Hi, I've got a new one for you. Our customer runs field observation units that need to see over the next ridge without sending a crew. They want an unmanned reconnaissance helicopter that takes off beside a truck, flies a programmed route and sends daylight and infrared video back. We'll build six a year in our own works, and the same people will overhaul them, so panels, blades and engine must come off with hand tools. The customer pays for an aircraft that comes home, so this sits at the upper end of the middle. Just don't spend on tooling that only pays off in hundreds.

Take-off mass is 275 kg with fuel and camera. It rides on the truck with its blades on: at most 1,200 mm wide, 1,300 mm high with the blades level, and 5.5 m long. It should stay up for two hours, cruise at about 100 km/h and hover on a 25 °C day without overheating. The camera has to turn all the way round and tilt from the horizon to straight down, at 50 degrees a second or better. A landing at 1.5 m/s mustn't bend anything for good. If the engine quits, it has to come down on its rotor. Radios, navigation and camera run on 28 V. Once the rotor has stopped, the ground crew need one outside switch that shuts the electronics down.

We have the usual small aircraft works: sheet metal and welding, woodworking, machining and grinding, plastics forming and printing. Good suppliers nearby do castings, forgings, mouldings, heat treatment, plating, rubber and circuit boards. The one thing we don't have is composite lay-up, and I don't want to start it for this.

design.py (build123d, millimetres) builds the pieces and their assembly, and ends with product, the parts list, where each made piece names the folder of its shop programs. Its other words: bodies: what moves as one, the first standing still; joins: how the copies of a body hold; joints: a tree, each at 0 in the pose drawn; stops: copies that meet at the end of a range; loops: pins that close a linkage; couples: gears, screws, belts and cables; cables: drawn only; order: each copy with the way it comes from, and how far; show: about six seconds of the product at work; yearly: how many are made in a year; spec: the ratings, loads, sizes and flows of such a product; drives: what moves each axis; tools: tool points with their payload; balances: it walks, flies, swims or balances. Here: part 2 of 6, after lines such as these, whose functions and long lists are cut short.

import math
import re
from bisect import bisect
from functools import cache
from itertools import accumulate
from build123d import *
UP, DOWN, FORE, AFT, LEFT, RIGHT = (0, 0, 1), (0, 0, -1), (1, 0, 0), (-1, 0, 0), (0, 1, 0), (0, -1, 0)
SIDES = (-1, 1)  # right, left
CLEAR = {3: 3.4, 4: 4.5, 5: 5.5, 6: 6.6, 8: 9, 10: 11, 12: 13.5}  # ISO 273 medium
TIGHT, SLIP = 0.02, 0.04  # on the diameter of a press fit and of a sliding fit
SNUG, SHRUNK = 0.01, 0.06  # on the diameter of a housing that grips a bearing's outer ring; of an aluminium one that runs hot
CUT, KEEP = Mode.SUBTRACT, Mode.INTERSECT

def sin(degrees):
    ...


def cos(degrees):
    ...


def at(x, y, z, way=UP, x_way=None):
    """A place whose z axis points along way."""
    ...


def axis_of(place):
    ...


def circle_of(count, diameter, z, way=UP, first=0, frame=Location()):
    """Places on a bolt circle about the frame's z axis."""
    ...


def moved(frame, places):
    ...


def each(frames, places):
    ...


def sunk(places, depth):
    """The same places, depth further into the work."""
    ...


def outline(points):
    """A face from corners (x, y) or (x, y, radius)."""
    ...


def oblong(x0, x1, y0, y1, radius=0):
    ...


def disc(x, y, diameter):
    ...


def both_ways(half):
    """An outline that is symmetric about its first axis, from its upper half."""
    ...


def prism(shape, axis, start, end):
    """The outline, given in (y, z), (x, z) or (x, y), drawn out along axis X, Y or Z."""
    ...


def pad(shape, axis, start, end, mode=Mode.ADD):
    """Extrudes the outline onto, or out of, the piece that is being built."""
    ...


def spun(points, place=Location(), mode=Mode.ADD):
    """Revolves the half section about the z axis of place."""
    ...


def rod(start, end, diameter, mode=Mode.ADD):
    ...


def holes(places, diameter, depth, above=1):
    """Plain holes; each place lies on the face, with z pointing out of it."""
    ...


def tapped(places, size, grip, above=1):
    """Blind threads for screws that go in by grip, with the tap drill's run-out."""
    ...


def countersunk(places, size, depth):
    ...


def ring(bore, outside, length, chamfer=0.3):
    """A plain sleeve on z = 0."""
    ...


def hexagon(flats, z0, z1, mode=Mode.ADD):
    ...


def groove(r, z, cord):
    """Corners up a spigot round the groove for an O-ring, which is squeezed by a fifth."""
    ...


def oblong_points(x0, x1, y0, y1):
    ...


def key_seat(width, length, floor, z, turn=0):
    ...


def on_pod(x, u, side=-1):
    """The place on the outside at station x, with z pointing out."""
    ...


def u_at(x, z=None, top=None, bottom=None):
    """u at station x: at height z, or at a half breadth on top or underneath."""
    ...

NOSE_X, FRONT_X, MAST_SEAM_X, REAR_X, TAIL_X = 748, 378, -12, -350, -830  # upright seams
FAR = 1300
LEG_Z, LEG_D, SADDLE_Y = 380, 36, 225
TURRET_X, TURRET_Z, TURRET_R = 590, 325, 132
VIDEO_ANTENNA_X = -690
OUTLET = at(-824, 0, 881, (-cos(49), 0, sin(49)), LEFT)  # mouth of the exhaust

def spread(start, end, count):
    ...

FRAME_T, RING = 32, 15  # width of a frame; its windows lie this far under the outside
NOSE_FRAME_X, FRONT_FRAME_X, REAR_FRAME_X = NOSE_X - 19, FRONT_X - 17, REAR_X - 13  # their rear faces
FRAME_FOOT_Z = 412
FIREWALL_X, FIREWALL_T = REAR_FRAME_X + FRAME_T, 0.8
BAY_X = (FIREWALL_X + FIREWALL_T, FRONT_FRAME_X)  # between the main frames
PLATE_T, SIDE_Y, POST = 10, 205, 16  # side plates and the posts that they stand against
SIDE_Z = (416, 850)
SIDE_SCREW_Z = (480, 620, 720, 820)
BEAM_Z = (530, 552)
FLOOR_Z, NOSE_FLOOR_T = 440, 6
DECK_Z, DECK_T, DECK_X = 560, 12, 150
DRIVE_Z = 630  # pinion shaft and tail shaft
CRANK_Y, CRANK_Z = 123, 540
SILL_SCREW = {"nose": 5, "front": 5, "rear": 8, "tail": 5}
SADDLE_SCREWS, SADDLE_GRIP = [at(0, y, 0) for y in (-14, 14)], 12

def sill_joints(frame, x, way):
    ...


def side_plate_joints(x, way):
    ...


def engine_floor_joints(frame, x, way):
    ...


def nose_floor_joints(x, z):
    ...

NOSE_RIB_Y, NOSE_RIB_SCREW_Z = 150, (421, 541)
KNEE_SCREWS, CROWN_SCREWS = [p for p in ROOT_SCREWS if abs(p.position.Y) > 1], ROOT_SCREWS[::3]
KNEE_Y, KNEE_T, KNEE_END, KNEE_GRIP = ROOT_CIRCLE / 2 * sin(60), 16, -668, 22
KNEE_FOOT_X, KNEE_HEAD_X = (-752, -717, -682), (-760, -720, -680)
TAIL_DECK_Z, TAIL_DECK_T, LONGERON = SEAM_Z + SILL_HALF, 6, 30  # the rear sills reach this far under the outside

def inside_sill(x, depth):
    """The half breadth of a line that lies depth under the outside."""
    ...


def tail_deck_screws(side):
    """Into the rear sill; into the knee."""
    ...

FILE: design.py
def make_knee():
    """Lies in (x, z)."""
    x0 = TAIL_X + FRAME_T
    with BuildPart() as part:
        pad([(x0, FLOOR_TOP + 12), (x0 + 12, FLOOR_TOP), (KNEE_END, FLOOR_TOP), (KNEE_END, TAIL_DECK_Z), (x0, TAIL_DECK_Z)], "Z", 0, KNEE_T)
        pad(oblong(x0 + 40, KNEE_END - 22, FLOOR_TOP + 32, TAIL_DECK_Z - 28, 20), "Z", -1, KNEE_T + 1, CUT)
        tapped([at(x0, p.position.Z, KNEE_T / 2, AFT) for p in KNEE_SCREWS[:2]], 8, KNEE_GRIP)
        tapped([at(x, FLOOR_TOP, KNEE_T / 2, RIGHT) for x in KNEE_FOOT_X], 8, 20)
        tapped([at(x, TAIL_DECK_Z, KNEE_T / 2, LEFT) for x in (p.position.X for p in tail_deck_screws(1)[1])], 6, 10)
    return part.part


def make_tail_deck():
    top = TAIL_DECK_Z + TAIL_DECK_T
    with BuildPart() as part:
        pad(both_ways([(x, inside_sill(x, 9), 6) for x in (-780, -724, KNEE_END)]), "Z", TAIL_DECK_Z, top)
        pad(oblong(-752, -696, -26, 26, 15), "Z", 0, FAR, CUT)
        holes([place for side in SIDES for row in tail_deck_screws(side) for place in row], CLEAR[6], TAIL_DECK_T + 1)
    return part.part


LOOM_HOLES = {"tail": (-70, 520), "engine": (-110, 520), "fuel": (240, 600), "cold": (-150, 606), "hot": (150, 785)}  # y, z
FILLER_NECK, FILLER_D = at(FIREWALL_X, -257, 751, FORE, RIGHT), 38  # in line with the right tank's port
GROMMET_D = 32


def make_firewall():
    """Lies in (y, z); the frame's screws clamp it."""
    half = [(-p.Y, p.Z) for p in ((on_pod(FIREWALL_X, u) * Pos(0, 0, -7)).position for u in spread(u_at(FIREWALL_X, FRAME_FOOT_Z + 12), 11, 18))]
    half = [(round(y), round(z)) for y, z in half]
    with BuildPart() as part:
        pad(half + [(-y, z) for y, z in half[-2::-1]], "Z", 0, FIREWALL_T)
        holes([at(p.position.Y, p.position.Z, 0) for p in sill_joints("rear", 0, FORE)], CLEAR[SILL_SCREW["rear"]] + 0.5, 1, 2)
        joints = side_plate_joints(0, FORE) + engine_floor_joints("rear", 0, FORE)
        holes([at(p.position.Y, p.position.Z, 0) for p in joints], CLEAR[5] + 0.5, 1, 2)
        for y, z, diameter in ((CRANK_Y, CRANK_Z, 140), (0, DRIVE_Z, 56), (FILLER_NECK.position.Y, FILLER_NECK.position.Z, 24.5), *((y, z, GROMMET_D) for y, z in LOOM_HOLES.values())):
            holes([at(y, z, 0)], diameter, 1, 2)
    return part.part


def make_grommet():
    with BuildPart() as part:
        r, lip = GROMMET_D / 2, 2.5
        spun([(r - 3, -lip), (r + 1.2, -lip), (r + 1.2, 0), (r, 0), (r, FIREWALL_T), (r + 3, FIREWALL_T), (r + 3, FIREWALL_T + lip), (r - 3, FIREWALL_T + lip)])
    return part.part


DECK_SCREW_X = (-120, -40, 40, 120)
TANK_X, TANK_Z = (-200, 340), (442, 785)
TANK_SCREWS = [(x, z) for x in (-170, 70, 310) for z in (TANK_Z[0] - 15, TANK_Z[1] + 15)]
RADIATOR_X, RADIATOR_Y, RADIATOR_Z = (168, 228), 172, (465, 895)
RADIATOR_SCREWS = [(190, z) for z in (572, 832)]
TRAY_X, TRAY_T = (10, 130), 6
TRAY_SCREWS = [at(x, side * SIDE_Y, SIDE_Z[0] - TRAY_T, DOWN) for side in SIDES for x in (TRAY_X[0] + 15, TRAY_X[1] - 15)]
SIDE_WINDOWS = [
    oblong(-295, -165, 446, 616, 15), oblong(-140, 140, 446, 528, 15), [(165, 446, 15), (325, 446, 15), (325, 560, 15), (165, 560, 15)],
    [(-295, 640, 15), (-295, 780, 15), (-60, 780, 10), (-155, 640, 15)], [(-150, 582, 10), (150, 582, 10), (0, 790, 15)], [(178, 585, 15), (325, 585, 15), (325, 780, 15), (42, 780, 10)],
]


def side_plate_sinks(side):
    """On the outer face, which lies at z = 0 on the left and at the top on the right."""
    outer, way = (0, DOWN) if side > 0 else (PLATE_T, UP)
    return [at(x, z, outer, way) for x, z in (*((x, DECK_Z - DECK_T / 2) for x in DECK_SCREW_X), *RADIATOR_SCREWS)]


def side_plate(side):
    """Lies in (x, z)."""
    with BuildPart() as part:
        pad(oblong(*BAY_X, *SIDE_Z), "Z", 0, PLATE_T)
        add([prism(window, "Z", -1, PLATE_T + 1) for window in SIDE_WINDOWS], mode=CUT)
        tapped([at(x, z, PLATE_T / 2, end) for x, end in zip(BAY_X, (AFT, FORE)) for z in SIDE_SCREW_Z], 5, 13)
        countersunk(side_plate_sinks(side), 6, PLATE_T + 1)
        holes([at(x, z, PLATE_T) for x, z in TANK_SCREWS], 6, PLATE_T + 1)
        tapped([at(p.position.X, SIDE_Z[0], PLATE_T / 2, RIGHT) for p in TRAY_SCREWS[:2]], 5, 10)
    return part.part


def make_right_side_plate():
    return side_plate(-1)


def make_left_side_plate():
    return side_plate(1)


CASE_SPIGOT, CASE_CIRCLE = 104, 258
CASE_SCREWS = circle_of(6, CASE_CIRCLE, DECK_Z - DECK_T, DOWN, 30)
DECK_Y = SIDE_Y - PLATE_T / 2


def make_deck():
    with BuildPart() as part:
        pad(oblong(-DECK_X, DECK_X, -DECK_Y, DECK_Y), "Z", DECK_Z - DECK_T, DECK_Z)
        holes([at(0, 0, DECK_Z)], CASE_SPIGOT + 0.6, DECK_T + 1)
        for x, side in ((1, 1), (1, -1), (-1, -1)):
            pad(oblong(x * 22, x * 125, side * 128, side * 168, 15), "Z", 0, FAR, CUT)
        pad(oblong(-DECK_X - 20, -100, CRANK_Y - 39, CRANK_Y + 39, 15), "Z", 0, FAR, CUT)  # room for a socket on the crank nut
        holes(CASE_SCREWS, CLEAR[8], DECK_T + 1)
        tapped([at(x, side * DECK_Y, DECK_Z - DECK_T / 2, (0, side, 0)) for x in DECK_SCREW_X for side in SIDES], 6, 15)
    return part.part


MOUNT_X, MOUNT_Y, MOUNT_H = (-396, -500), (CRANK_Y - 88, CRANK_Y + 88), 38
FLOOR_TOP = FLOOR_Z + PLATE_T
VIDEO_SCREWS = [at(VIDEO_ANTENNA_X + x, 0, FLOOR_TOP) for x in (-20, 20)]
FUEL_MODULE = at(sum(TRAY_X) / 2, 0, SIDE_Z[0], UP, LEFT)
CONTROLLER = at(-455, -130, FLOOR_TOP, UP, LEFT)
EARS = {"fuel": (240, 110, 60), "controller": (170, 110, 38), "regulator": (120, 80, 40), "radio": (190, 120, 70), "inertial": (96, 80, 70), "battery": (260, 176, 132), "tracker": (340, 146, 150)}  # boxes with a lug at each end
LUG, LUG_T = 16, 4


def lug_screws(kind, frame=Location(), z=LUG_T):
    length, width, _ = EARS[kind]
    return [frame * at(end * (length + LUG) / 2, y, z) for end in SIDES for y in ((0,) if width < 60 else (10 - width / 2, width / 2 - 10))]


def mounts(z, way):
    return [at(x, y, z, way) for x in MOUNT_X for y in MOUNT_Y]


MOUNT_SLOT = (3, 3)  # the engine follows the eccentric that tightens its belt
KNEE_FOOT_SCREWS = [at(x, side * KNEE_Y, FLOOR_Z, DOWN) for side in SIDES for x in KNEE_FOOT_X]
ENGINE_RIB_Y, ENGINE_RIB_SCREW_X = 180, (-385, -440, -485)
ENGINE_RIB_SCREWS = [at(x, side * ENGINE_RIB_Y, FLOOR_TOP) for side in SIDES for x in ENGINE_RIB_SCREW_X]


def make_engine_rib():
    """Lies in (x, z); it props the engine floor against the rear frame's foot."""
    with BuildPart() as part:
        pad([(REAR_FRAME_X, FLOOR_Z), (REAR_FRAME_X, FRAME_FOOT_Z), (-400, FRAME_FOOT_Z, 20), (-510, FLOOR_Z - 15, 5), (-510, FLOOR_Z)], "Z", 0, PLATE_T)
        tapped([at(x, FLOOR_Z, PLATE_T / 2, LEFT) for x in ENGINE_RIB_SCREW_X], 5, 10)
    return part.part


def make_engine_floor():
    x0, x1 = TAIL_X + FRAME_T, REAR_FRAME_X
    with BuildPart() as part:
        pad(both_ways([(x0, 30), (-690, 125, 60), (-525, 236, 40), (x1, 242)]), "Z", FLOOR_Z, FLOOR_TOP)
        for window in (oblong(-520, -400, 68, 162, 15), [(-560, 10, 12), (-560, 165, 12), (-650, 112, 12), (-650, 10, 12)]):
            pad(window, "Z", 0, FAR, CUT)
        holes([at(VIDEO_ANTENNA_X, 0, FLOOR_TOP)], 16, PLATE_T + 1)
        r = CLEAR[8] / 2
        add([prism(oblong(x - r, x + r, y - MOUNT_SLOT[0] - r, y + MOUNT_SLOT[1] + r, r), "Z", 0, FAR) for x in MOUNT_X for y in MOUNT_Y], mode=CUT)
        countersunk(ENGINE_RIB_SCREWS, 5, PLATE_T + 1)
        holes(VIDEO_SCREWS, CLEAR[5], PLATE_T + 1)
        countersunk(KNEE_FOOT_SCREWS, 8, PLATE_T + 1)
        holes(lug_screws("controller", CONTROLLER, 0), 5, PLATE_T + 1)
        tapped(engine_floor_joints("rear", x1, FORE), 5, 13)
        tapped(engine_floor_joints("tail", x0, AFT), 5, 15)
    return part.part


def make_fuel_tray():
    with BuildPart() as part:
        pad(oblong(*TRAY_X, -SIDE_Y - PLATE_T / 2, SIDE_Y + PLATE_T / 2, 5), "Z", SIDE_Z[0] - TRAY_T, SIDE_Z[0])
        for y0, y1 in ((-185, -148), (-108, 108), (148, 185)):
            pad(oblong(TRAY_X[0] + 22, TRAY_X[1] - 22, y0, y1, 12), "Z", 0, FAR, CUT)
        holes(TRAY_SCREWS, CLEAR[5], TRAY_T + 1)
        holes(lug_screws("fuel", FUEL_MODULE, 0), 5, TRAY_T + 1)
    return part.part


NOSE_DECK = BEAM_Z[1] + NOSE_FLOOR_T
PAN_SCREWS = circle_of(6, 100, NOSE_DECK, UP, 30, Pos(TURRET_X, 0, 0))
POWER_CASE, CONTROL_CASE = at(470, 0, NOSE_DECK, UP, LEFT), at(470, 218, NOSE_DECK, UP, LEFT)
COMMAND_RADIO, VIDEO_RADIO = at(770, 262, NOSE_DECK), at(770, -262, NOSE_DECK)
INERTIAL = at(470, -215, NOSE_DECK, UP, LEFT)
TRACKER, BATTERY = at(716, 0, NOSE_DECK, UP, LEFT), at(882, 0, NOSE_DECK, UP, LEFT)  # far forward, to balance engine and tail about the mast
NOSE_ANTENNA, ANTENNA_FOOT = at(860, 0, BEAM_Z[1], DOWN), 5
NOSE_ANTENNA_SCREWS = [at(0, y, ANTENNA_FOOT) for y in (-50, 50)]
SKY_ANTENNA, SKY_ANTENNA_H = at(592, 172, NOSE_DECK), 230  # it looks up through the hatch
CASE_SIZE, CASE_WALL = (184, 124, 44), 3
CASE_FEET = [at(end * (CASE_SIZE[0] + LUG) / 2, y, LUG_T) for end in SIDES for y in (-45, 45)]
REGULATOR = at(600, -250, NOSE_DECK, UP, LEFT)
TRIM_X, TRIM_SIZE, TRIM_COUNT = 996, (44, 240, 16), 6  # a stack of steel plates brings the centre of mass under the rotor
TRIM_WEIGHTS = [Pos(TRIM_X, 0, NOSE_DECK + k * TRIM_SIZE[2]) for k in range(TRIM_COUNT)]
TRIM_HOLES = [at(0, y, 0, DOWN) for y in (-60, 60)]
TRIM_BOLTS = moved(Pos(TRIM_X, 0, BEAM_Z[1]), TRIM_HOLES)


def make_nose_rib():
    """Lies in (x, z); a bracket on the front frame that carries the nose frame in its notch, and the nose floor."""
    x0, x1, (low, top) = FRONT_FRAME_X + FRAME_T, 945, BEAM_Z
    near, far = NOSE_FRAME_X - 0.4, NOSE_FRAME_X + FRAME_T + 0.4
    with BuildPart() as part:
        pad([(x0, FRAME_FOOT_Z), (x0 + 25, FRAME_FOOT_Z, 20), (x1, top - 17, 5), (x1, top), (far, top), (far, low), (near, low), (near, top), (x0, top)], "Z", 0, PLATE_T)
        pad([(x0 + 28, 432, 10), (x0 + 28, top - 18, 10), (695, top - 18, 10), (695, 496, 10)], "Z", -1, PLATE_T + 1, CUT)
        tapped([at(x0, z, PLATE_T / 2, AFT) for z in NOSE_RIB_SCREW_Z], 5, 13)
    return part.part


def make_nose_floor():
    front = FRONT_FRAME_X + FRAME_T + 3
    with BuildPart() as part:
        pad(both_ways([(FRONT_FRAME_X, 182, 5), (front, 182), (front, 330, 20), (760, 343, 100), (886, 326, 12), (886, 175, 20), (972, 150, 12), (TRIM_X + 16, 100, 12)]), "Z", BEAM_Z[1], NOSE_DECK)
        holes([at(TURRET_X, 0, NOSE_DECK)], 40, NOSE_FLOOR_T + 1)
        holes(nose_floor_joints(FRONT_FRAME_X, NOSE_DECK) + nose_floor_joints(NOSE_FRAME_X, NOSE_DECK), CLEAR[5], NOSE_FLOOR_T + 1)
        holes(PAN_SCREWS, CLEAR[6], NOSE_FLOOR_T + 1)
        holes(sunk(nose_lug_screws(), LUG_T), 5, NOSE_FLOOR_T + 2)
        holes(TRIM_BOLTS, CLEAR[8], NOSE_FLOOR_T + 1)
    return part.part


def make_trim_weight():
    length, width, thick = TRIM_SIZE
    with BuildPart() as part:
        pad(both_ways([(-length / 2, width / 2, 4), (length / 2, width / 2, 20)]), "Z", 0, thick)
        holes(TRIM_HOLES, CLEAR[8], thick + 1)
    return part.part


def nose_lug_screws():
    boxes = (("radio", COMMAND_RADIO), ("radio", VIDEO_RADIO), ("inertial", INERTIAL), ("tracker", TRACKER), ("battery", BATTERY), ("regulator", REGULATOR))
    return [p for kind, frame in boxes for p in lug_screws(kind, frame)] + moved(POWER_CASE, CASE_FEET) + moved(CONTROL_CASE, CASE_FEET) + each([NOSE_ANTENNA, SKY_ANTENNA], NOSE_ANTENNA_SCREWS)


# ================================================================ landing gear
SKID_Y, SKID_X, SKID_D, TUBE_WALL = 575, (-462, 490), 36, 5
LEG_WALL = 2  # the cross tubes are the landing spring: hardened and tempered, they take a sink rate of 1.7 m/s without a set
LEG_ANGLE, LEG_BEND_R, LEG_SHORT = 62, 150, 24  # from level; the leg ends this far from the skid's axis
LEG_CORNER_Y = SKID_Y - (LEG_Z - SKID_D / 2) * cos(LEG_ANGLE) / sin(LEG_ANGLE)
LEG_TANGENT = LEG_BEND_R * math.tan(math.radians(LEG_ANGLE / 2))
LEG_STRAIGHT = (LEG_Z - SKID_D / 2) / sin(LEG_ANGLE) - LEG_TANGENT - LEG_SHORT
SOCKET_H, SOCKET_D, SOCKET_TOE, SOCKET_SCREW_X, LEG_BOLT_Z = 82, 46, 66, 57, 56
SADDLE_W, SADDLE_L, SADDLE_SCREW_X = 48, 76, 29


def socket_place(x, side):
    return at(x, side * SKID_Y, SKID_D / 2, (0, -side * cos(LEG_ANGLE), sin(LEG_ANGLE)))


def make_cross_tube():
    """Its middle is the origin."""
    ends = [(socket_place(0, side) * Pos(0, 0, LEG_SHORT)).position - (0, 0, LEG_Z) for side in SIDES]
    with BuildPart() as part:
        with BuildLine() as path:
            FilletPolyline(ends[0], (0, -LEG_CORNER_Y, 0), (0, LEG_CORNER_Y, 0), ends[1], radius=LEG_BEND_R)
        with BuildSketch(Plane(ends[0], z_dir=axis_of(socket_place(0, -1)))):
            Circle(LEG_D / 2)
            Circle(LEG_D / 2 - LEG_WALL, mode=CUT)
        sweep(path=path.wire())
        holes([Pos(0, 0, -LEG_Z) * socket_place(0, side) * LEG_BOLT for side in SIDES], 6.1, SOCKET_D)
    return part.part


LEG_BOLT = at(0, SOCKET_D / 2 - 1, LEG_BOLT_Z, LEFT)
SOCKET_SCREWS = [at(x, 0, SKID_D / 2 + 5) for x in (-SOCKET_SCREW_X, SOCKET_SCREW_X)]


def make_skid():
    with BuildPart() as part:
        x0, x1 = SKID_X[0] + SKID_D / 2, SKID_X[1] - SKID_D / 2
        rod((x0, 0, 0), (x1, 0, 0), SKID_D)
        rod((x0, 0, 0), (x1, 0, 0), SKID_D - 2 * TUBE_WALL, CUT)
        holes([Pos(x, 0, 0) * place for x in (REAR_X, FRONT_X) for place in SOCKET_SCREWS], 5, 12)
    return part.part


def make_skid_cap():
    with BuildPart() as part:
        r = SKID_D / 2
        with BuildSketch(Plane.XZ):
            with BuildLine():
                Polyline((0, r), (0, -16), (r - TUBE_WALL - 1.05, -16), (r - TUBE_WALL - 0.05, -15), (r - TUBE_WALL - 0.05, 0), (r, 0))
                CenterArc((0, 0), r, 0, 90)
            make_face()
        revolve(axis=Axis.Z)
    return part.part


def socket_plan(length, width):
    with BuildSketch() as plan:
        Circle(SOCKET_D / 2)
        RectangleRounded(length, width, 4)
        fillet([v for v in plan.vertices() if abs(v.X) < SOCKET_D / 2 and abs(v.Y) > 5], 8.5)
    return plan.face()


def make_socket():
    """The skid's axis is x, the leg's z."""
    foot = SKID_D / 2 + 5
    with BuildPart() as part:
        pad(socket_plan(2 * SOCKET_TOE, 32), "Z", 9, foot)
        add(prism(socket_plan(100, 12), "Z", 9, SOCKET_H) & prism([(-48, 9), (48, 9), (48, foot + 3), (19, SOCKET_H), (-19, SOCKET_H), (-48, foot + 3)], "Y", -30, 30))
        rod((0, 0, foot), (0, 0, SOCKET_H), SOCKET_D)
        for side in SIDES:
            pad(oblong(-30, 30, side * (SOCKET_D / 2 - 1), side * 30), "Z", 0, SOCKET_H + 1, CUT)
        rod((-80, 0, 0), (80, 0, 0), SKID_D, CUT)
        holes([at(0, 0, SOCKET_H)], LEG_D + 0.1, SOCKET_H - LEG_SHORT)
        holes([LEG_BOLT], 6.1, SOCKET_D)
        holes([at(x, 6, foot + 11, LEFT) for x in (-34, 34)], 7, 13)
        holes(SOCKET_SCREWS, CLEAR[5], 16, 0)
    return part.part


CAP_EAR, CAP_H = 18, 28
CAP_SCREWS = [at(x, 0, -CAP_EAR, DOWN) for x in (-SADDLE_SCREW_X, SADDLE_SCREW_X)]
SADDLE_H, SADDLE_SINK = FRAME_FOOT_Z - LEG_Z, 28
LINER_T, LINER_W, LINER_ARC, LINER_SQUEEZE = 4, 40, 176, 0.4  # the tube rocks in rubber as it springs, and doesn't pry its saddles off
LINER_R = LEG_D / 2 - LINER_SQUEEZE
SADDLE_BORE = 2 * (LINER_R + LINER_T) + 0.1


def make_saddle():
    """The tube's axis is y."""
    with BuildPart() as part:
        pad([(-SADDLE_L / 2, 0), (SADDLE_L / 2, 0), (SADDLE_L / 2, 22), (20, SADDLE_H), (-20, SADDLE_H), (-SADDLE_L / 2, 22)], "Y", -SADDLE_W / 2, SADDLE_W / 2)
        rod((0, -30, 0), (0, 30, 0), SADDLE_BORE, CUT)
        holes(moved(Pos(0, 0, SADDLE_H), SADDLE_SCREWS), CLEAR[6], SADDLE_H)
        holes([at(0, p.position.Y, 0, DOWN) for p in SADDLE_SCREWS], 11, SADDLE_SINK)
        tapped(sunk(CAP_SCREWS, CAP_EAR), 6, SADDLE_GRIP)
    return part.part


def make_saddle_cap():
    with BuildPart() as part:
        half = [(SADDLE_L / 2, 0), (SADDLE_L / 2, -CAP_EAR), (20.5, -CAP_EAR, 6.5), (12, -CAP_H, 10)]
        pad([*half, *((-p[0], *p[1:]) for p in half[::-1])], "Y", -SADDLE_W / 2, SADDLE_W / 2)
        rod((0, -30, 0), (0, 30, 0), SADDLE_BORE, CUT)
        holes(CAP_SCREWS, CLEAR[6], CAP_EAR + 1, 0)
    return part.part


def make_saddle_liner():
    """Half a bush about y, as thick as it is before the cap squeezes it."""
    with BuildPart() as part:
        revolve(outline(oblong(LINER_R, LINER_R + LINER_T, -LINER_W / 2, LINER_W / 2)), Axis((0, 0, 0), RIGHT), LINER_ARC)
    return part.part


# ================================================================ fuel tanks, 30 l each
# Each tank drains from the middle of its foot into a collector between them, so that pitch strands less than a litre.
# Every port is 16 mm and the vent is open: an overfill at 15 l/min lifts the tanks by 0.05 bar.
TANK_T, TANK_R = 2, 4
TANK_LENGTH, TANK_H = TANK_X[1] - TANK_X[0], TANK_Z[1] - TANK_Z[0]
TANK_LINE = [(0, 0), (100, 0), (205, 80), (205, 200), (112, TANK_H), (0, TANK_H)]  # outside: away from the back, up
TANK_PORT, TANK_OUTLET_Z = (45, TANK_H - 34), 18
TANK_END_IN = 5
PORT_D, SPIGOT_D, SPIGOT_L = 20, 16, 24


def folded_line(corners, depth, radius):
    """A folded sheet's section, depth inside the outer face whose corners and bend radius are given."""
    points = [Vector(p) for p in corners]
    normals = [(b - a).normalized().rotate(Axis.Z, 90) for a, b in zip(points, points[1:])]
    inner = [points[0] + normals[0] * depth, *(p + (m + n) * (depth / (1 + m.dot(n))) for p, m, n in zip(points[1:], normals, normals[1:])), points[-1] + normals[-1] * depth]
    return [(p.X, p.Y, radius - depth if 0 < k < len(inner) - 1 else 0) for k, p in enumerate(inner)]


def tank_line(depth):
    return folded_line(TANK_LINE, depth, TANK_R + TANK_T)


def make_tank_shell():
    with BuildPart() as part:
        pad(tank_line(0), "X", -TANK_LENGTH / 2, TANK_LENGTH / 2)
        pad(tank_line(TANK_T), "X", -TANK_LENGTH, TANK_LENGTH, CUT)
    return part.part


def make_tank_end():
    with BuildPart() as part:
        pad(tank_line(TANK_T), "Z", 0, TANK_T)
        holes([at(*TANK_PORT, TANK_T)], PORT_D + 0.2, TANK_T + 1)
    return part.part


def make_tank_back():
    with BuildPart() as part:
        pad(oblong(-TANK_LENGTH / 2 - 6, TANK_LENGTH / 2 + 6, -25, TANK_H + 25, 6), "Z", 0, TANK_T)
        holes([at(x - sum(TANK_X) / 2, z - TANK_Z[0], TANK_T) for x, z in TANK_SCREWS], CLEAR[6], TANK_T + 1)
        holes([at(0, TANK_OUTLET_Z, TANK_T)], PORT_D + 0.2, TANK_T + 1)
    return part.part


def make_hose_tail():
    r = SPIGOT_D / 2
    with BuildPart() as part:
        spun([(r - 1.5, -TANK_T - 1), (PORT_D / 2, -TANK_T - 1), (PORT_D / 2, 0), (12.5, 0), (12.5, 3, 0.5), (r, 3), (r, SPIGOT_L - 4), (r + 0.6, SPIGOT_L - 4), (r - 0.3, SPIGOT_L), (r - 1.5, SPIGOT_L)])
    return part.part


MODULE_INLETS = [at(end * EARS["fuel"][0] / 2, 0, TANK_Z[0] + TANK_OUTLET_Z - SIDE_Z[0], (end, 0, 0)) for end in SIDES]
MODULE_OUTLET = at(80, EARS["fuel"][1] / 2, 46, LEFT)


def make_fuel_module():
    with BuildPart() as part:
        add(boxed_unit("fuel"))
        for place, diameter in ((MODULE_INLETS[0], SPIGOT_D), (MODULE_INLETS[1], SPIGOT_D), (MODULE_OUTLET, 8)):
            rod(place.position, (place * Pos(0, 0, SPIGOT_L)).position, diameter)
    return part.part


# ================================================================ bevel gears
PRESSURE_ANGLE, BACKLASH = 20, 0.2
BEVELS = {  # module, teeth, teeth of the mate, profile shift, face width
    "wheel": (4.5, 49, 12, -0.35, 30), "pinion": (4.5, 12, 49, 0.35, 30),
    "tail wheel": (3, 15, 12, 0, 8), "tail pinion": (3, 12, 15, 0, 8),
}


def bevel_cone(gear):
    """Pitch angle in degrees and cone distance. The apex is the origin, and the gear lies below it."""
    module, teeth, mate, *_ = BEVELS[gear]
    return math.degrees(math.atan2(teeth, mate)), module * math.hypot(teeth, mate) / 2


def bevel_point(gear, height, share=1.0):
    """(radius, z) on the back cone, height above the pitch line; share scales it toward the apex."""
    angle, distance = bevel_cone(gear)
    return share * (distance * sin(angle) + height * cos(angle)), share * (height * sin(angle) - distance * cos(angle))


def bevel_depths(gear):
    """Addendum, dedendum, and the toe's share of the cone distance."""
    module, _, _, shift, face = BEVELS[gear]
    return module * (1 + shift), module * (1.2 - shift), 1 - face / bevel_cone(gear)[1]


def bevel_flank(gear, height):
    """A point of the involute flank of the gap that lies on +x, on the back cone."""
    module, teeth, _, shift, _ = BEVELS[gear]
    angle, _ = bevel_cone(gear)
    pitch_r = module * teeth / 2 / cos(angle)
    involute = lambda r: (lambda a: math.tan(a) - a)(math.acos(min(pitch_r * cos(PRESSURE_ANGLE) / r, 1)))
    gap = module * (math.pi / 2 - 2 * shift * math.tan(math.radians(PRESSURE_ANGLE))) + BACKLASH
    turn = (gap / 2 / pitch_r + involute(pitch_r + height) - involute(pitch_r)) / cos(angle)
    r, z = bevel_point(gear, height)
    return Vector(r * math.cos(turn), r * math.sin(turn), z)


def bevel_gap(gear):
    """The room between two teeth; its faces run straight toward the apex."""
    top, root, toe = bevel_depths(gear)
    angle, distance = bevel_cone(gear)
    along = Vector(sin(angle), 0, -cos(angle))
    sections = []
    for share in (toe - 3 / distance, 1 + 3 / distance):
        flank = [p * (share * distance / p.dot(along)) for p in (bevel_flank(gear, h) for h in spread(-root, top + 1.2, 6))]
        other = [Vector(p.X, -p.Y, p.Z) for p in flank]
        sections.append(Wire([Edge.make_spline(flank), Edge.make_line(flank[-1], other[-1]), Edge.make_spline(other[::-1]), Edge.make_line(other[0], flank[0])]))
    return Solid.make_loft(sections, ruled=True)


def bevel_rim(gear):
    """The blank's section from the toe's root over the tips to the heel's root."""
    top, root, toe = bevel_depths(gear)
    return [bevel_point(gear, -root - 1, toe), bevel_point(gear, top, toe), bevel_point(gear, top), bevel_point(gear, -root - 1)]


def cut_teeth(gear):
    gap, teeth = bevel_gap(gear), BEVELS[gear][1]
    add([gap.rotate(Axis.Z, 360 * k / teeth) for k in range(teeth)], mode=CUT)


# ================================================================ main gearbox and mast below the fairing
APEX = Pos(0, 0, DRIVE_Z)
INPUT = at(0, 0, DRIVE_Z, FORE, UP)  # z points to the apex
CASE_D, CASE_BORE, CASE_TOP, CASE_FLOOR, CASE_FLAT = 276, 240, 690, 574, 128
FIN_D, COOLING_FINS = 298, [(z, z + 3) for z in range(582, 670, 9)]  # they stand in the air on its way to the radiator
COVER_T, NECK_D, NECK_TOP = 14, 88, 820
COVER_TOP = CASE_TOP + COVER_T
MAST_D, MAST_SEAT, MAST_SHOULDER, MAST_TOP = 39.5, 35, 620, 1216  # bearing and seal slide freely down to their seat
MAST_BODY, SHIM_T = 43, 1  # graded shims set the mesh and the preload of the taper bearings
WHEEL_SHIM, PINION_SHIM = (35.1, 45, SHIM_T), (30.1, 37, SHIM_T)
THRUST_BEARING, THRUST_Z = (35, 72, 27), 540  # 3207
MAST_BEARING, SEAL_T = (40, 68, 15), 7  # 6008, sealed: it lies above the oil
MAST_FLOAT = 0.5  # its outer ring slides this far each way, as the case grows with heat
MAST_BEARING_Z = NECK_TOP - SEAL_T - MAST_FLOAT - MAST_BEARING[2]
MAST_NUT, PINION_NUT, CRANK_NUT = (30, 44, 10.7), (25, 38, 10.5), (20, 32, 9.6)  # self-locking slotted nuts
MAST_FOOT, CASE_FOOT = THRUST_Z - 13, THRUST_Z - 7
WHEEL_KEY, WHEEL_KEY_Z = (10, 8, 40), 574
PINION_BEARING, PINION_BEARINGS_Z = (30, 55, 17), (-139, -195)  # 32006
CARTRIDGE_D, CARTRIDGE_FLANGE, CARTRIDGE_END = 68, 108, -204
OIL_WAY_W, OIL_WAY_R, OIL_WAY_END, OIL_WAY_TURNS = 6, 29.5, -145, (60, 240)  # they lead the oil that the wheel throws past the near bearing, to the rollers' small ends
CARTRIDGE_SCREWS = [INPUT * Rot(0, 0, angle) * at(48, 0, -CASE_FLAT - 12, DOWN) for angle in (65, 115, 245, 295)]
COVER_SCREWS = circle_of(8, CASE_CIRCLE, COVER_TOP, UP, 22.5)
SUMP_T = 21
SUMP_SCREWS = circle_of(6, 88, CASE_FOOT - SUMP_T, DOWN)
DRAIN, SUMP_FLOOR = at(-18, 0, CASE_FOOT - SUMP_T, DOWN), 11
COVER_SEAL, SUMP_SEAL, CARTRIDGE_SEAL = (235, 3), (68, 2), (64, 2)  # O-rings; no screw hole goes through to the oil
COVER_SEAL_Z, SUMP_SEAL_Z, CARTRIDGE_SEAL_Z = CASE_TOP - 5, THRUST_Z - 3.5, 3 - CASE_FLAT
COVER_PLAY, COVER_UNDER = 0.15, CASE_TOP - 4
GUIDE_T, GUIDE_D, GUIDE_BORE, GUIDE_STEP, GUIDE_TOP = 8, 50, 41, 870, 992
GUIDE_SCREWS = circle_of(4, 78, NECK_TOP + GUIDE_T, UP, 45)
FILLER, PICKUP = Rot(0, 0, 90) * at(100, 0, COVER_TOP), Rot(0, 0, -30) * at(100, 0, COVER_TOP)
PICKUP_REACH = 93  # to just above the crown wheel's teeth
THERMOMETER = at(0, -CASE_D / 2 + 1, 596, RIGHT)  # under the oil, and above the case screw that stands there
SIGHT_TURN = 45  # the glass looks past the end of the tank, to the right door
SIGHT_GLASS = Rot(0, 0, -SIGHT_TURN) * at(0, -CASE_D / 2 + 1, 606, RIGHT)
PULLEY_Z = (-270, -210)
SEAL_SLEEVE_D, SEAL_SLEEVE_L = 38, PINION_BEARINGS_Z[1] - PULLEY_Z[1]  # hardened and ground for the seal's lip, which faces the oil
PINION_KEY = (8, 7, 50)
SHAFT_D = 17
SERVO_ANGLES = (0, 120, 240)
SERVO_FEET = [at(72, y, COVER_TOP + 8) for y in (12, 78)]
TEETER_Z, TEETER_PIN = 1183, (16, 90)
STOP_Z = (1068, 1113.4)
STOP_SCREW_Z, STOP_PIN_Z, STOP_PIN = 1082, 1098, (8, 60)  # the pin takes the blows of the hub
DRIVER_PIN = (6, 55)  # the pin that drives the swashplate and sets its phase


def servo_feet():
    return [Rot(0, 0, angle) * foot for angle in SERVO_ANGLES for foot in SERVO_FEET]


def gearbox_case_blank():
    r, bore = CASE_D / 2, THRUST_BEARING[1] / 2
    fins = [corner for z0, z1 in COOLING_FINS for corner in ((r, z0), (FIN_D / 2, z0), (FIN_D / 2, z1), (r, z1))]
    with BuildPart() as part:
        spun([(bore, CASE_FOOT, 1), (CASE_SPIGOT / 2, CASE_FOOT, 1), (CASE_SPIGOT / 2, DECK_Z), (r, DECK_Z, 1), *fins, (r, CASE_TOP, 1), (CASE_BORE / 2, CASE_TOP, 1),
              (CASE_BORE / 2, CASE_FLOOR, 3), (bore - 4, CASE_FLOOR), (bore - 4, THRUST_Z + THRUST_BEARING[2]), (bore, THRUST_Z + THRUST_BEARING[2])])
    return part.part


def make_gearbox_case():
    r = FIN_D / 2
    with BuildPart() as part:
        add(gearbox_case_blank())
        pad(oblong(-r - 1, -CASE_FLAT, -r, r), "Z", DECK_Z, CASE_TOP + 1, CUT)
        flat = prism(oblong(-r, r, -r - 1, THERMOMETER.position.Y), "Z", DECK_Z, CASE_TOP + 1)
        add([flat, flat.rotate(Axis.Z, -SIGHT_TURN)], mode=CUT)
        holes([at(-CASE_FLAT, 0, DRIVE_Z, AFT)], CARTRIDGE_D, 20)
        tapped(sunk(CARTRIDGE_SCREWS, 12), 6, 8)
        holes([SIGHT_GLASS, THERMOMETER], 12, 20)
        tapped(sunk(COVER_SCREWS, COVER_T), 6, 11)
        tapped(sunk(CASE_SCREWS, DECK_T), 8, 18)
        tapped(sunk(SUMP_SCREWS, SUMP_T), 5, 9)
    return part.part


def make_gearbox_cover():
    r, spigot, bore = CASE_D / 2, (CASE_BORE - COVER_PLAY) / 2, (MAST_BEARING[1] + SLIP / 2) / 2
    floor = MAST_BEARING_Z - MAST_FLOAT
    with BuildPart() as part:
        spun([(spigot - 10, CASE_TOP - 10), (spigot, CASE_TOP - 10, 1), *groove(spigot, COVER_SEAL_Z, COVER_SEAL[1]), (spigot, CASE_TOP), (r, CASE_TOP), (r, COVER_TOP, 1), (NECK_D / 2, COVER_TOP, 2), (NECK_D / 2, NECK_TOP, 1),
              (bore, NECK_TOP, 0.5), (bore, floor), (bore - 3, floor), (bore - 3, COVER_UNDER), (spigot - 10, COVER_UNDER)])
        holes(COVER_SCREWS, CLEAR[6], COVER_T + 1)
        holes([FILLER, PICKUP], 12, COVER_TOP - COVER_UNDER + 1)
        tapped(sunk(servo_feet(), 8), 6, 8)
        tapped(sunk(GUIDE_SCREWS, GUIDE_T), 5, 8)
    return part.part


def make_sump():
    with BuildPart() as part:
        z, r = CASE_FOOT - SUMP_T, (THRUST_BEARING[1] - SLIP) / 2
        spun([(0, z), (CASE_SPIGOT / 2, z, 1), (CASE_SPIGOT / 2, CASE_FOOT, 0.5), (r, CASE_FOOT), *groove(r, SUMP_SEAL_Z, SUMP_SEAL[1]), (r, THRUST_Z, 0.5), (28, THRUST_Z, 0.5), (28, z + SUMP_FLOOR), (0, z + SUMP_FLOOR)])
        holes(SUMP_SCREWS, CLEAR[5], SUMP_T + 1)
        holes([DRAIN], 10, SUMP_FLOOR + 1)
    return part.part


def make_mast():
    r, seat, upper, thread = MAST_D / 2, MAST_SEAT / 2 + TIGHT / 4, MAST_BEARING[0] / 2 + TIGHT / 4, MAST_NUT[0] / 2
    with BuildPart() as part:
        spun([(0, MAST_FOOT), (thread, MAST_FOOT, 1), (thread, THRUST_Z - 1), (thread - 1.2, THRUST_Z - 1), (thread - 1.2, THRUST_Z + 2), (seat, THRUST_Z + 2, 0.5),
              (seat, MAST_SHOULDER), (MAST_BODY / 2, MAST_SHOULDER, 0.5), (MAST_BODY / 2, MAST_BEARING_Z, 0.3), (upper, MAST_BEARING_Z), (upper, NECK_TOP + 2), (r, NECK_TOP + 5), (r, MAST_TOP, 1), (0, MAST_TOP)])
        for turn in (0, 180):
            key_seat(WHEEL_KEY[0], WHEEL_KEY[2], MAST_SEAT / 2 - 5, WHEEL_KEY_Z, turn)
        holes([at(0, r, TEETER_Z, LEFT)], TEETER_PIN[0] - TIGHT, MAST_D + 1)
        holes([at(r, 0, STOP_SCREW_Z, FORE)], 5, MAST_D + 1)
        holes([at(r, 0, STOP_PIN_Z, FORE)], STOP_PIN[0] - TIGHT, MAST_D + 1)
        holes([at(0, r, DRIVER_Z, LEFT)], DRIVER_PIN[0] - TIGHT, MAST_D + 1)
        holes([at(0, 0, MAST_TOP)], 12, MAST_TOP - TEETER_Z)  # for the screw that locks the teeter pin, and the lifting eye
    return part.part

def crown_wheel_blank():
    rim, bore = bevel_rim("wheel"), MAST_SEAT / 2 + SLIP / 2
    bottom, top = THRUST_Z + THRUST_BEARING[2] + SHIM_T - DRIVE_Z, MAST_SHOULDER - DRIVE_Z
    with BuildPart() as part:
        spun([(bore, bottom, 0.5), (23, bottom), (23, bottom + 3), (29, bottom + 3), (29, -54), (36, -54, 1), (36, -44, 2), (rim[3][0], -44, 1), *rim[::-1], (rim[0][0] - 6, -32), (29, -32, 2), (29, top, 1), (bore, top, 0.5)])
    return part.part


def make_crown_wheel():
    with BuildPart() as part:
        add(crown_wheel_blank())
        cut_teeth("wheel")
        reach = MAST_SEAT / 2 + 3.3
        pad(oblong(-reach, reach, -WHEEL_KEY[0] / 2, WHEEL_KEY[0] / 2), "Z", -100, 0, CUT)
    return part.part


PINION_NUT_Z, PINION_END = PULLEY_Z[0] - 12, -312


def pinion_blank():
    rim, seat, thread = bevel_rim("pinion"), PINION_BEARING[0] / 2 + TIGHT / 4, PINION_NUT[0] / 2
    shoulder = PINION_BEARINGS_Z[0] + PINION_BEARING[2] + SHIM_T
    with BuildPart() as part:
        spun([(0, rim[0][1]), *rim, (19, rim[3][1] - 2), (19, shoulder), (seat, shoulder), (seat, PULLEY_Z[0] + 2, 0.5), (thread - 1.2, PULLEY_Z[0] + 2),
              (thread - 1.2, PULLEY_Z[0] - 1), (thread, PULLEY_Z[0] - 1), (thread, PINION_NUT_Z - 2, 1), (SHAFT_D / 2, PINION_NUT_Z - 2), (SHAFT_D / 2, PINION_END, 0.5), (0, PINION_END)])
    return part.part


def make_pinion():
    with BuildPart() as part:
        add(pinion_blank())
        cut_teeth("pinion")
        key_seat(PINION_KEY[0], PINION_KEY[2], PINION_BEARING[0] / 2 - 4, PULLEY_Z[0] + 6)
    return part.part


def cartridge_blank():
    r, bore, (near, far) = CARTRIDGE_D / 2 - SLIP / 2, (PINION_BEARING[1] - SHRUNK) / 2, PINION_BEARINGS_Z
    with BuildPart() as part:
        spun([(bore, -121, 0.5), (r, -121, 0.7), *groove(r, CARTRIDGE_SEAL_Z, CARTRIDGE_SEAL[1])[::-1], (r, -CASE_FLAT), (CARTRIDGE_FLANGE / 2, -CASE_FLAT, 0.5), (CARTRIDGE_FLANGE / 2, -CASE_FLAT - 12, 1),
              (r, -CASE_FLAT - 12), (r, CARTRIDGE_END, 1), (bore, CARTRIDGE_END, 0.5), (bore, far + PINION_BEARING[2]), (bore - 3, far + PINION_BEARING[2]), (bore - 3, near), (bore, near)])
    return part.part


def oil_ways():
    slot = outline(oblong(PINION_BEARING[0] / 2, OIL_WAY_R, -OIL_WAY_W / 2, OIL_WAY_W / 2, OIL_WAY_W / 2))
    return [slot.rotate(Axis.Z, turn) for turn in OIL_WAY_TURNS]


def make_cartridge():
    with BuildPart() as part:
        add(cartridge_blank())
        for slot in oil_ways():
            pad(slot, "Z", OIL_WAY_END, 0, CUT)
        holes(moved(INPUT.inverse(), CARTRIDGE_SCREWS), CLEAR[6], 13)
    return part.part


def make_pinion_spacer():
    return ring(PINION_BEARING[0] + 0.2, 37, PINION_BEARINGS_Z[0] - PINION_BEARINGS_Z[1] - PINION_BEARING[2] - SHIM_T)


def make_seal_sleeve():
    return ring(PINION_BEARING[0] + 0.1, SEAL_SLEEVE_D, SEAL_SLEEVE_L)


def lip_seal(shaft, outside):
    with BuildPart() as part:
        r, big = shaft / 2, outside / 2
        spun([(r + 2, 0), (r, 1.5), (r + 1.5, SEAL_T), (big, SEAL_T, 0.5), (big, 0), (big - 2, 0), (big - 2, SEAL_T - 2), (r + 3, SEAL_T - 2)])
    return part.part


def screw_in_unit(size, reach, flats, height, cap=0):
    """A plug or sensor with a hexagon and a threaded nose."""
    with BuildPart() as part:
        hexagon(flats, 0, height)
        rod((0, 0, -reach), (0, 0, height + cap), size)
    return part.part


# ================================================================ engine, clutch and belt
CRANK = at(0, CRANK_Y, CRANK_Z, FORE, UP)  # z is the product's x
# A carbon-cord toothed belt 8M x 62 on 34 teeth at 6300 rpm is rated at over 100 kW, twice what the rotors take.
BELT_PITCH, BELT_W, BELT_BACK, BELT_TOOTH = 8, 62, 2.5, (5.2, 3.6)
PULLEY_TEETH = (34, 67)
PULLEY_D = [teeth * BELT_PITCH / math.pi - 1.6 for teeth in PULLEY_TEETH]  # over the tips
RIM_Z = [sum(PULLEY_Z) / 2 + end * (BELT_W / 2 + 2) for end in SIDES]  # the drum guides the belt from behind, a flange on the upper pulley from ahead
FREEWHEEL_D = 72
FREEWHEEL_KEY = Pos(FREEWHEEL_D / 2 - 4, 0, PULLEY_Z[0] + 5)
DRUM_D, DRUM_BORE, DRUM_Z = 126, 118, -322
CRANK_NOSE, CRANK_THREAD = 25, (-189, -177)
CLUTCH_SLEEVE, CLUTCH_END = 33, -203
SHOES_Z = (-318, -282)
CLUTCH_KEY = (8, 7, 28)
ENGINE_X, LUG_Z = (-650, -345), FLOOR_TOP + MOUNT_H
CYLINDER_X = (-415, -530)
HEADER_SCREWS = [at(x, CRANK_Y - 73, 655, RIGHT) for x in (-385, -445, -500, -560)]
THROTTLE_SCREWS = [at(x, CRANK_Y + 71, 660, LEFT) for x in (-412, -528)]


def pulley_teeth(k):
    (width, depth), r, teeth = BELT_TOOTH, PULLEY_D[k] / 2, PULLEY_TEETH[k]
    gap = prism(oblong(r - depth, r + width, -width / 2, width / 2, width / 2), "Z", *RIM_Z)
    add([gap.rotate(Axis.Z, 360 * n / teeth) for n in range(teeth)], mode=CUT)


def make_upper_pulley():
    (z0, z1), (back, front), r, bore = PULLEY_Z, RIM_Z, PULLEY_D[1] / 2, (FREEWHEEL_D - SHRUNK) / 2
    with BuildPart() as part:
        spun([(bore, z0, 0.5), (r - 9, z0), (r - 9, back), (r, back), (r, front), (r + 4, front), (r + 4, front + 1.5), (r - 9, front + 1.5), (r - 9, z1), (bore, z1, 0.5)])
        pulley_teeth(1)
        holes(circle_of(8, 116, z1, first=22.5), 28, z1 - z0 + 1)
        pad(oblong(0, FREEWHEEL_D / 2 + 3.3, -PINION_KEY[0] / 2, PINION_KEY[0] / 2), "Z", z0, z1, CUT)
    return part.part


FREEWHEEL_RACE = 46


def make_freewheel_hub():
    with BuildPart() as part:
        r = PINION_BEARING[0] / 2 + SLIP / 2
        spun(oblong_points(r, FREEWHEEL_RACE / 2, *PULLEY_Z))
        pad(oblong(0, r + 3.3, -PINION_KEY[0] / 2, PINION_KEY[0] / 2), "Z", *PULLEY_Z, CUT)
    return part.part


def make_freewheel_ring():
    with BuildPart() as part:
        (z0, z1), r, big = PULLEY_Z, FREEWHEEL_RACE / 2 + 0.02, FREEWHEEL_D / 2
        spun([(r, z0 + 1), (29, z0 + 1), (29, z0), (big, z0, 0.5), (big, z1, 0.5), (29, z1), (29, z1 - 1), (r, z1 - 1)])
        key_seat(PINION_KEY[0], PINION_KEY[2], FREEWHEEL_KEY.position.X, FREEWHEEL_KEY.position.Z)
    return part.part


def make_clutch_drum():
    """Drum and lower pulley in one; it runs on the hub's sleeve, in bearings of its own."""
    r, bore, (back, front) = PULLEY_D[0] / 2, CLUTCH_SLEEVE / 2 + 0.02, RIM_Z
    with BuildPart() as part:
        spun([(DRUM_BORE / 2, DRUM_Z, 1), (DRUM_D / 2, DRUM_Z, 1), (DRUM_D / 2, back, 1), (r, back), (r, front, 0.5), (bore, front), (bore, SHOES_Z[1] + 0.2),
              (24, SHOES_Z[1] + 0.2), (24, back - 5), (DRUM_BORE / 2, back - 5)])
        pulley_teeth(0)
    return part.part


def make_clutch_shoes():
    """Sleeve and three lined shoes, which let go of the drum at idle."""
    (z0, z1), bore, r = SHOES_Z, CRANK_NOSE / 2 + SLIP / 2, DRUM_BORE / 2 - 0.02
    with BuildPart() as part:
        spun([(bore, z0), (r, z0, 1), (r, z1, 1), (CLUTCH_SLEEVE / 2, z1), (CLUTCH_SLEEVE / 2, CLUTCH_END, 0.3), (bore, CLUTCH_END)])
        add([prism(oblong(28, 70, -5, 5), "Z", z0, z1).rotate(Axis.Z, a) for a in (60, 180, 300)], mode=CUT)
        pad(oblong(0, CRANK_NOSE / 2 + 3.3, -CLUTCH_KEY[0] / 2, CLUTCH_KEY[0] / 2), "Z", z0, z1, CUT)
    return part.part


BELT_CENTRES = math.hypot(CRANK_Y, DRIVE_Z - CRANK_Z)


def make_belt():
    """The lower pulley's axis is z, the upper one's lies along +x. Its teeth are left off"""
    def loop(more):
        small, large = (d / 2 + more for d in PULLEY_D)
        slant = math.degrees(math.acos((small - large) / BELT_CENTRES))
        a, b = Vector(small * cos(slant), small * sin(slant)), Vector(BELT_CENTRES + large * cos(slant), large * sin(slant))
        flip = lambda p: Vector(p.X, -p.Y)
        return Wire([Edge.make_three_point_arc(flip(a), (-small, 0), a), Edge.make_line(a, b), Edge.make_three_point_arc(b, (BELT_CENTRES + large, 0), flip(b)), Edge.make_line(flip(b), flip(a))])
    with BuildPart() as part:
        pad(Face(loop(BELT_BACK), [loop(0)]), "Z", -BELT_W / 2, BELT_W / 2)
    return part.part


# A bridge, clamped on the cartridge, holds the crank's nose both along and across the belt, so that the rubber mounts only steady the engine.
# The nose bearing sits in an eccentric, which is turned to set the belt's tension and then clamped.
BRIDGE = at(0, CRANK_Y, CRANK_Z, FORE, (0, -CRANK_Y, DRIVE_Z - CRANK_Z))  # x points to the pinion
NOSE_BEARING, BRIDGE_Z = (25, 52, 15), (CLUTCH_END, CLUTCH_END + 18)  # 6205
ECCENTRIC_D, ECCENTRIC = 64, 2
PINCH_EAR, PINCH_SLIT = 13, 2
PINCH_SCREWS = [at(x, y + way * PINCH_EAR, sum(BRIDGE_Z) / 2, (0, way, 0)) for x, y, way in ((-ECCENTRIC_D / 2 - 13, ECCENTRIC, 1), (BELT_CENTRES + CARTRIDGE_D / 2 + 13, 0, -1))]


def make_bridge():
    (z0, z1), (eye, saddle) = BRIDGE_Z, (p.position.X for p in PINCH_SCREWS)
    rings_ = ((0, ECCENTRIC, ECCENTRIC_D, eye - 9), (BELT_CENTRES, 0, CARTRIDGE_D - SLIP, saddle + 9))
    with BuildPart() as part:
        with BuildSketch(Plane.XY.offset(z0)) as plan:
            add(outline([(0, ECCENTRIC - 18), (BELT_CENTRES, -18), (BELT_CENTRES, 18), (0, ECCENTRIC + 18)]))
            for x, y, bore, end in rings_:
                add([disc(x, y, bore + 12), outline(oblong(*sorted((x, end)), y - PINCH_EAR, y + PINCH_EAR, 3))])
            fillet([v for v in plan.vertices() if any(abs(math.hypot(v.X - x, v.Y - y) - bore / 2 - 6) < 0.01 and abs(v.Y - y) > 5 for x, y, bore, _ in rings_)], 5.5)
        extrude(amount=z1 - z0)
        for x, y, bore, end in rings_:
            holes([at(x, y, z1)], bore, z1 - z0 + 1)
            pad(oblong(*sorted((x, 2 * end - x)), y - PINCH_SLIT / 2, y + PINCH_SLIT / 2), "Z", z0 - 1, z1 + 1, CUT)
        holes(PINCH_SCREWS, 8, 2 * PINCH_EAR + 1)
        holes(PINCH_SCREWS, CLEAR[8], PINCH_EAR)
    return part.part


def eccentric_blank():
    (z0, z1), r = BRIDGE_Z, ECCENTRIC_D / 2
    with BuildPart() as part:
        spun([(0, z0), (r, z0, 0.5), (r, z1), (r + 4, z1), (r + 4, z1 + 3, 0.5), (0, z1 + 3)])
    return part.part


def make_eccentric():
    """Its outside is about z; a pin spanner turns it by the two holes in its rim."""
    (z0, z1), (_, outside, width) = BRIDGE_Z, NOSE_BEARING
    with BuildPart() as part:
        add(eccentric_blank())
        holes([at(0, -ECCENTRIC, z0, DOWN)], outside - 6, z1 - z0 + 4)
        holes([at(0, -ECCENTRIC, z0, DOWN)], outside - SNUG, width)
        holes([at(x, 0, z1 + 3) for x in (-28, 28)], 4.2, 3)
    return part.part


WATER_D, WATER_L = 18, 16  # spigots for the coolant hoses
WATER_OUT, WATER_IN = at(-366, LOOM_HOLES["hot"][0], LOOM_HOLES["hot"][1], FORE), at(-430, CRANK_Y - 65, 606, RIGHT)


def make_engine():
    y, z, (x0, x1) = CRANK_Y, CRANK_Z, ENGINE_X
    with BuildPart() as part:
        spun([(0, x0), (72, x0, 8), (72, x0 + 48), (66, x0 + 48), (66, x1, 10), (20, x1), (20, x1 - 40), (0, x1 - 40)], CRANK)  # crankcase and generator
        pad(oblong(-590, -366, y - 65, y + 65, 14), "Z", z + 50, 770)  # cylinder block
        for x in CYLINDER_X:
            spun([(0, 770), (56, 770), (56, 800, 8), (11, 800), (11, 815), (8, 815), (8, 850, 3), (0, 850)], Pos(x, y, 0))  # head and plug cap
            for place in circle_of(6, 84, 800, frame=Pos(x, y, 0)):
                rod(place.position, place.position + (0, 0, 6), 13)
        for x in MOUNT_X:
            pad(oblong(x - 18, x + 18, MOUNT_Y[0] - 16, MOUNT_Y[1] + 16, 12), "Z", LUG_Z, LUG_Z + 12)
        rod((-640, y - 88, z + 24), (-530, y - 88, z + 24), 64)  # starter
        for place in (WATER_OUT, WATER_IN):
            rod((place * Pos(0, 0, -25)).position, (place * Pos(0, 0, WATER_L)).position, WATER_D)
        holes(mounts(LUG_Z + 12, UP), CLEAR[8], 13, 0)
        tapped(sunk(HEADER_SCREWS, 8), 8, 12)
        tapped(sunk(THROTTLE_SCREWS, 6), 6, 10)
    return part.part


def make_crankshaft():
    with BuildPart() as part:
        x1, r, (start, end) = ENGINE_X[1], CRANK_NUT[0] / 2, CRANK_THREAD
        spun([(0, x1 - 39.8), (19.8, x1 - 39.8), (19.8, SHOES_Z[0]), (CRANK_NOSE / 2, SHOES_Z[0]), (CRANK_NOSE / 2, start), (r, start), (r, end, 1), (0, end)])
        key_seat(CLUTCH_KEY[0], CLUTCH_KEY[2], CRANK_NOSE / 2 - 4, SHOES_Z[0] + 4)
    return part.part


def make_engine_mount():
    with BuildPart() as part:
        spun([(0, 0), (25, 0), (25, 3), (23, MOUNT_H / 2), (25, MOUNT_H - 3), (25, MOUNT_H), (0, MOUNT_H)])
        tapped([at(0, 0, 0, DOWN), at(0, 0, MOUNT_H)], 8, 10)
    return part.part


def make_throttle_body():
    y = CRANK_Y + 65
    with BuildPart() as part:
        pad(oblong(-540, -400, 645, 735, 12), "Y", y, y + 6)
        spun([(0, 6), (28, 6), (28, 48), (52, 48, 4), (52, 92, 6), (0, 92)], at(-465, y, 705, LEFT))  # body and air filter
        pad(oblong(-437, -402, 685, 725, 4), "Y", y + 6, y + 44)  # servo
        holes(THROTTLE_SCREWS, CLEAR[6], 7, 0)
    return part.part


BELL_T, BELL_DEPTH, BELL_BASE, BELL_MOUTH = 1, 198, 56, 93
BELL_SCREWS = circle_of(4, 86, -BELL_DEPTH + BELL_T, UP, 45, OUTLET)
MUFFLER_Y, MUFFLER_Z = -92, 762


def make_muffler():
    with BuildPart() as part:
        spun([(0, -618), (84, -618, 14), (84, -385, 14), (0, -385)], at(0, MUFFLER_Y, MUFFLER_Z, FORE))
        pad(oblong(-575, -370, 642, 745, 10), "Y", CRANK_Y - 73, CRANK_Y - 65)
        for x in CYLINDER_X:
            rod((x - 10, CRANK_Y - 70, 712), (x - 10, MUFFLER_Y, 712), 48)
        spun([(0, -BELL_DEPTH - 55), (32, -BELL_DEPTH - 55, 8), (32, -BELL_DEPTH - 10), (54, -BELL_DEPTH - 10), (54, -BELL_DEPTH), (0, -BELL_DEPTH)], OUTLET)
        rod((OUTLET * Pos(0, 0, -BELL_DEPTH - 36)).position, (-590, MUFFLER_Y + 25, MUFFLER_Z - 32), 46)
        holes([OUTLET * Pos(0, 0, -BELL_DEPTH)], 56, 30)
        holes(HEADER_SCREWS, CLEAR[8], 9, 0)
        holes(sunk(BELL_SCREWS, BELL_T), 5, 10.5)
    return part.part


BELL_LINE = [(0, -BELL_DEPTH), (BELL_BASE, -BELL_DEPTH, 6), (BELL_MOUTH, -62, 30), (BELL_MOUTH, -2)]  # outside


def bell_section(wall):
    (_, z0), (r1, _, c1), (r2, z2, c2), (_, z3) = BELL_LINE
    return outline([(0, z0 + wall), (r1 - 0.76 * wall, z0 + wall, c1 - wall), (r2 - wall, z2 + 0.13 * wall, c2 - wall), (r2 - wall, z3 + wall), (0, z3 + wall)])


def make_exhaust_bell():
    with BuildPart() as part:
        revolve(Plane.XZ * bell_section(0), Axis.Z)
        revolve(Plane.XZ * bell_section(BELL_T), Axis.Z, mode=CUT)
        holes([at(0, 0, -BELL_DEPTH + BELL_T)], 56, 2)
        holes(moved(OUTLET.inverse(), BELL_SCREWS), CLEAR[5], 2)
    return part.part


def make_exhaust_rim():
    r = BELL_MOUTH + 0.1
    with BuildPart() as part:
        spun([(r, -8, 0.5), (r + 9, -8), (r + 9, -34), (r + 11, -34, 0.5), (r + 11, 0, 4), (r - 4, 0, 1), (r - 4, -2), (r, -2)])
    return part.part


# Air comes in by the mesh windows and the mast hole and passes the gearbox. Two fans draw 0.65 m3/s of it through the core, 0.13 m2, and blow it
# out through the belly; the shroud keeps it from coming round again. With the coolant at 95 C on a 30 C day that takes away 30 kW.
RADIATOR_TANK, SHROUD_T, SHROUD_R = 20, 1.5, 3
SHROUD_FLOOR, SHROUD_FRONT, SHROUD_LAP = 428, FRONT_FRAME_X - 6, RADIATOR_X[1] - 20
SHROUD_LINE = [(RADIATOR_X[0], RADIATOR_Z[0]), (RADIATOR_X[0], SHROUD_FLOOR), (SHROUD_FRONT, SHROUD_FLOOR), (SHROUD_FRONT, 835), (RADIATOR_X[1] + 8, RADIATOR_Z[1] + SHROUD_T), (SHROUD_LAP, RADIATOR_Z[1] + SHROUD_T)]  # outside, x, z
SHROUD_SCREWS = [at(RADIATOR_X[1] - 10, side * (RADIATOR_Y + SHROUD_T), z, (0, side, 0)) for side in SIDES for z in (480, 700, 880)]
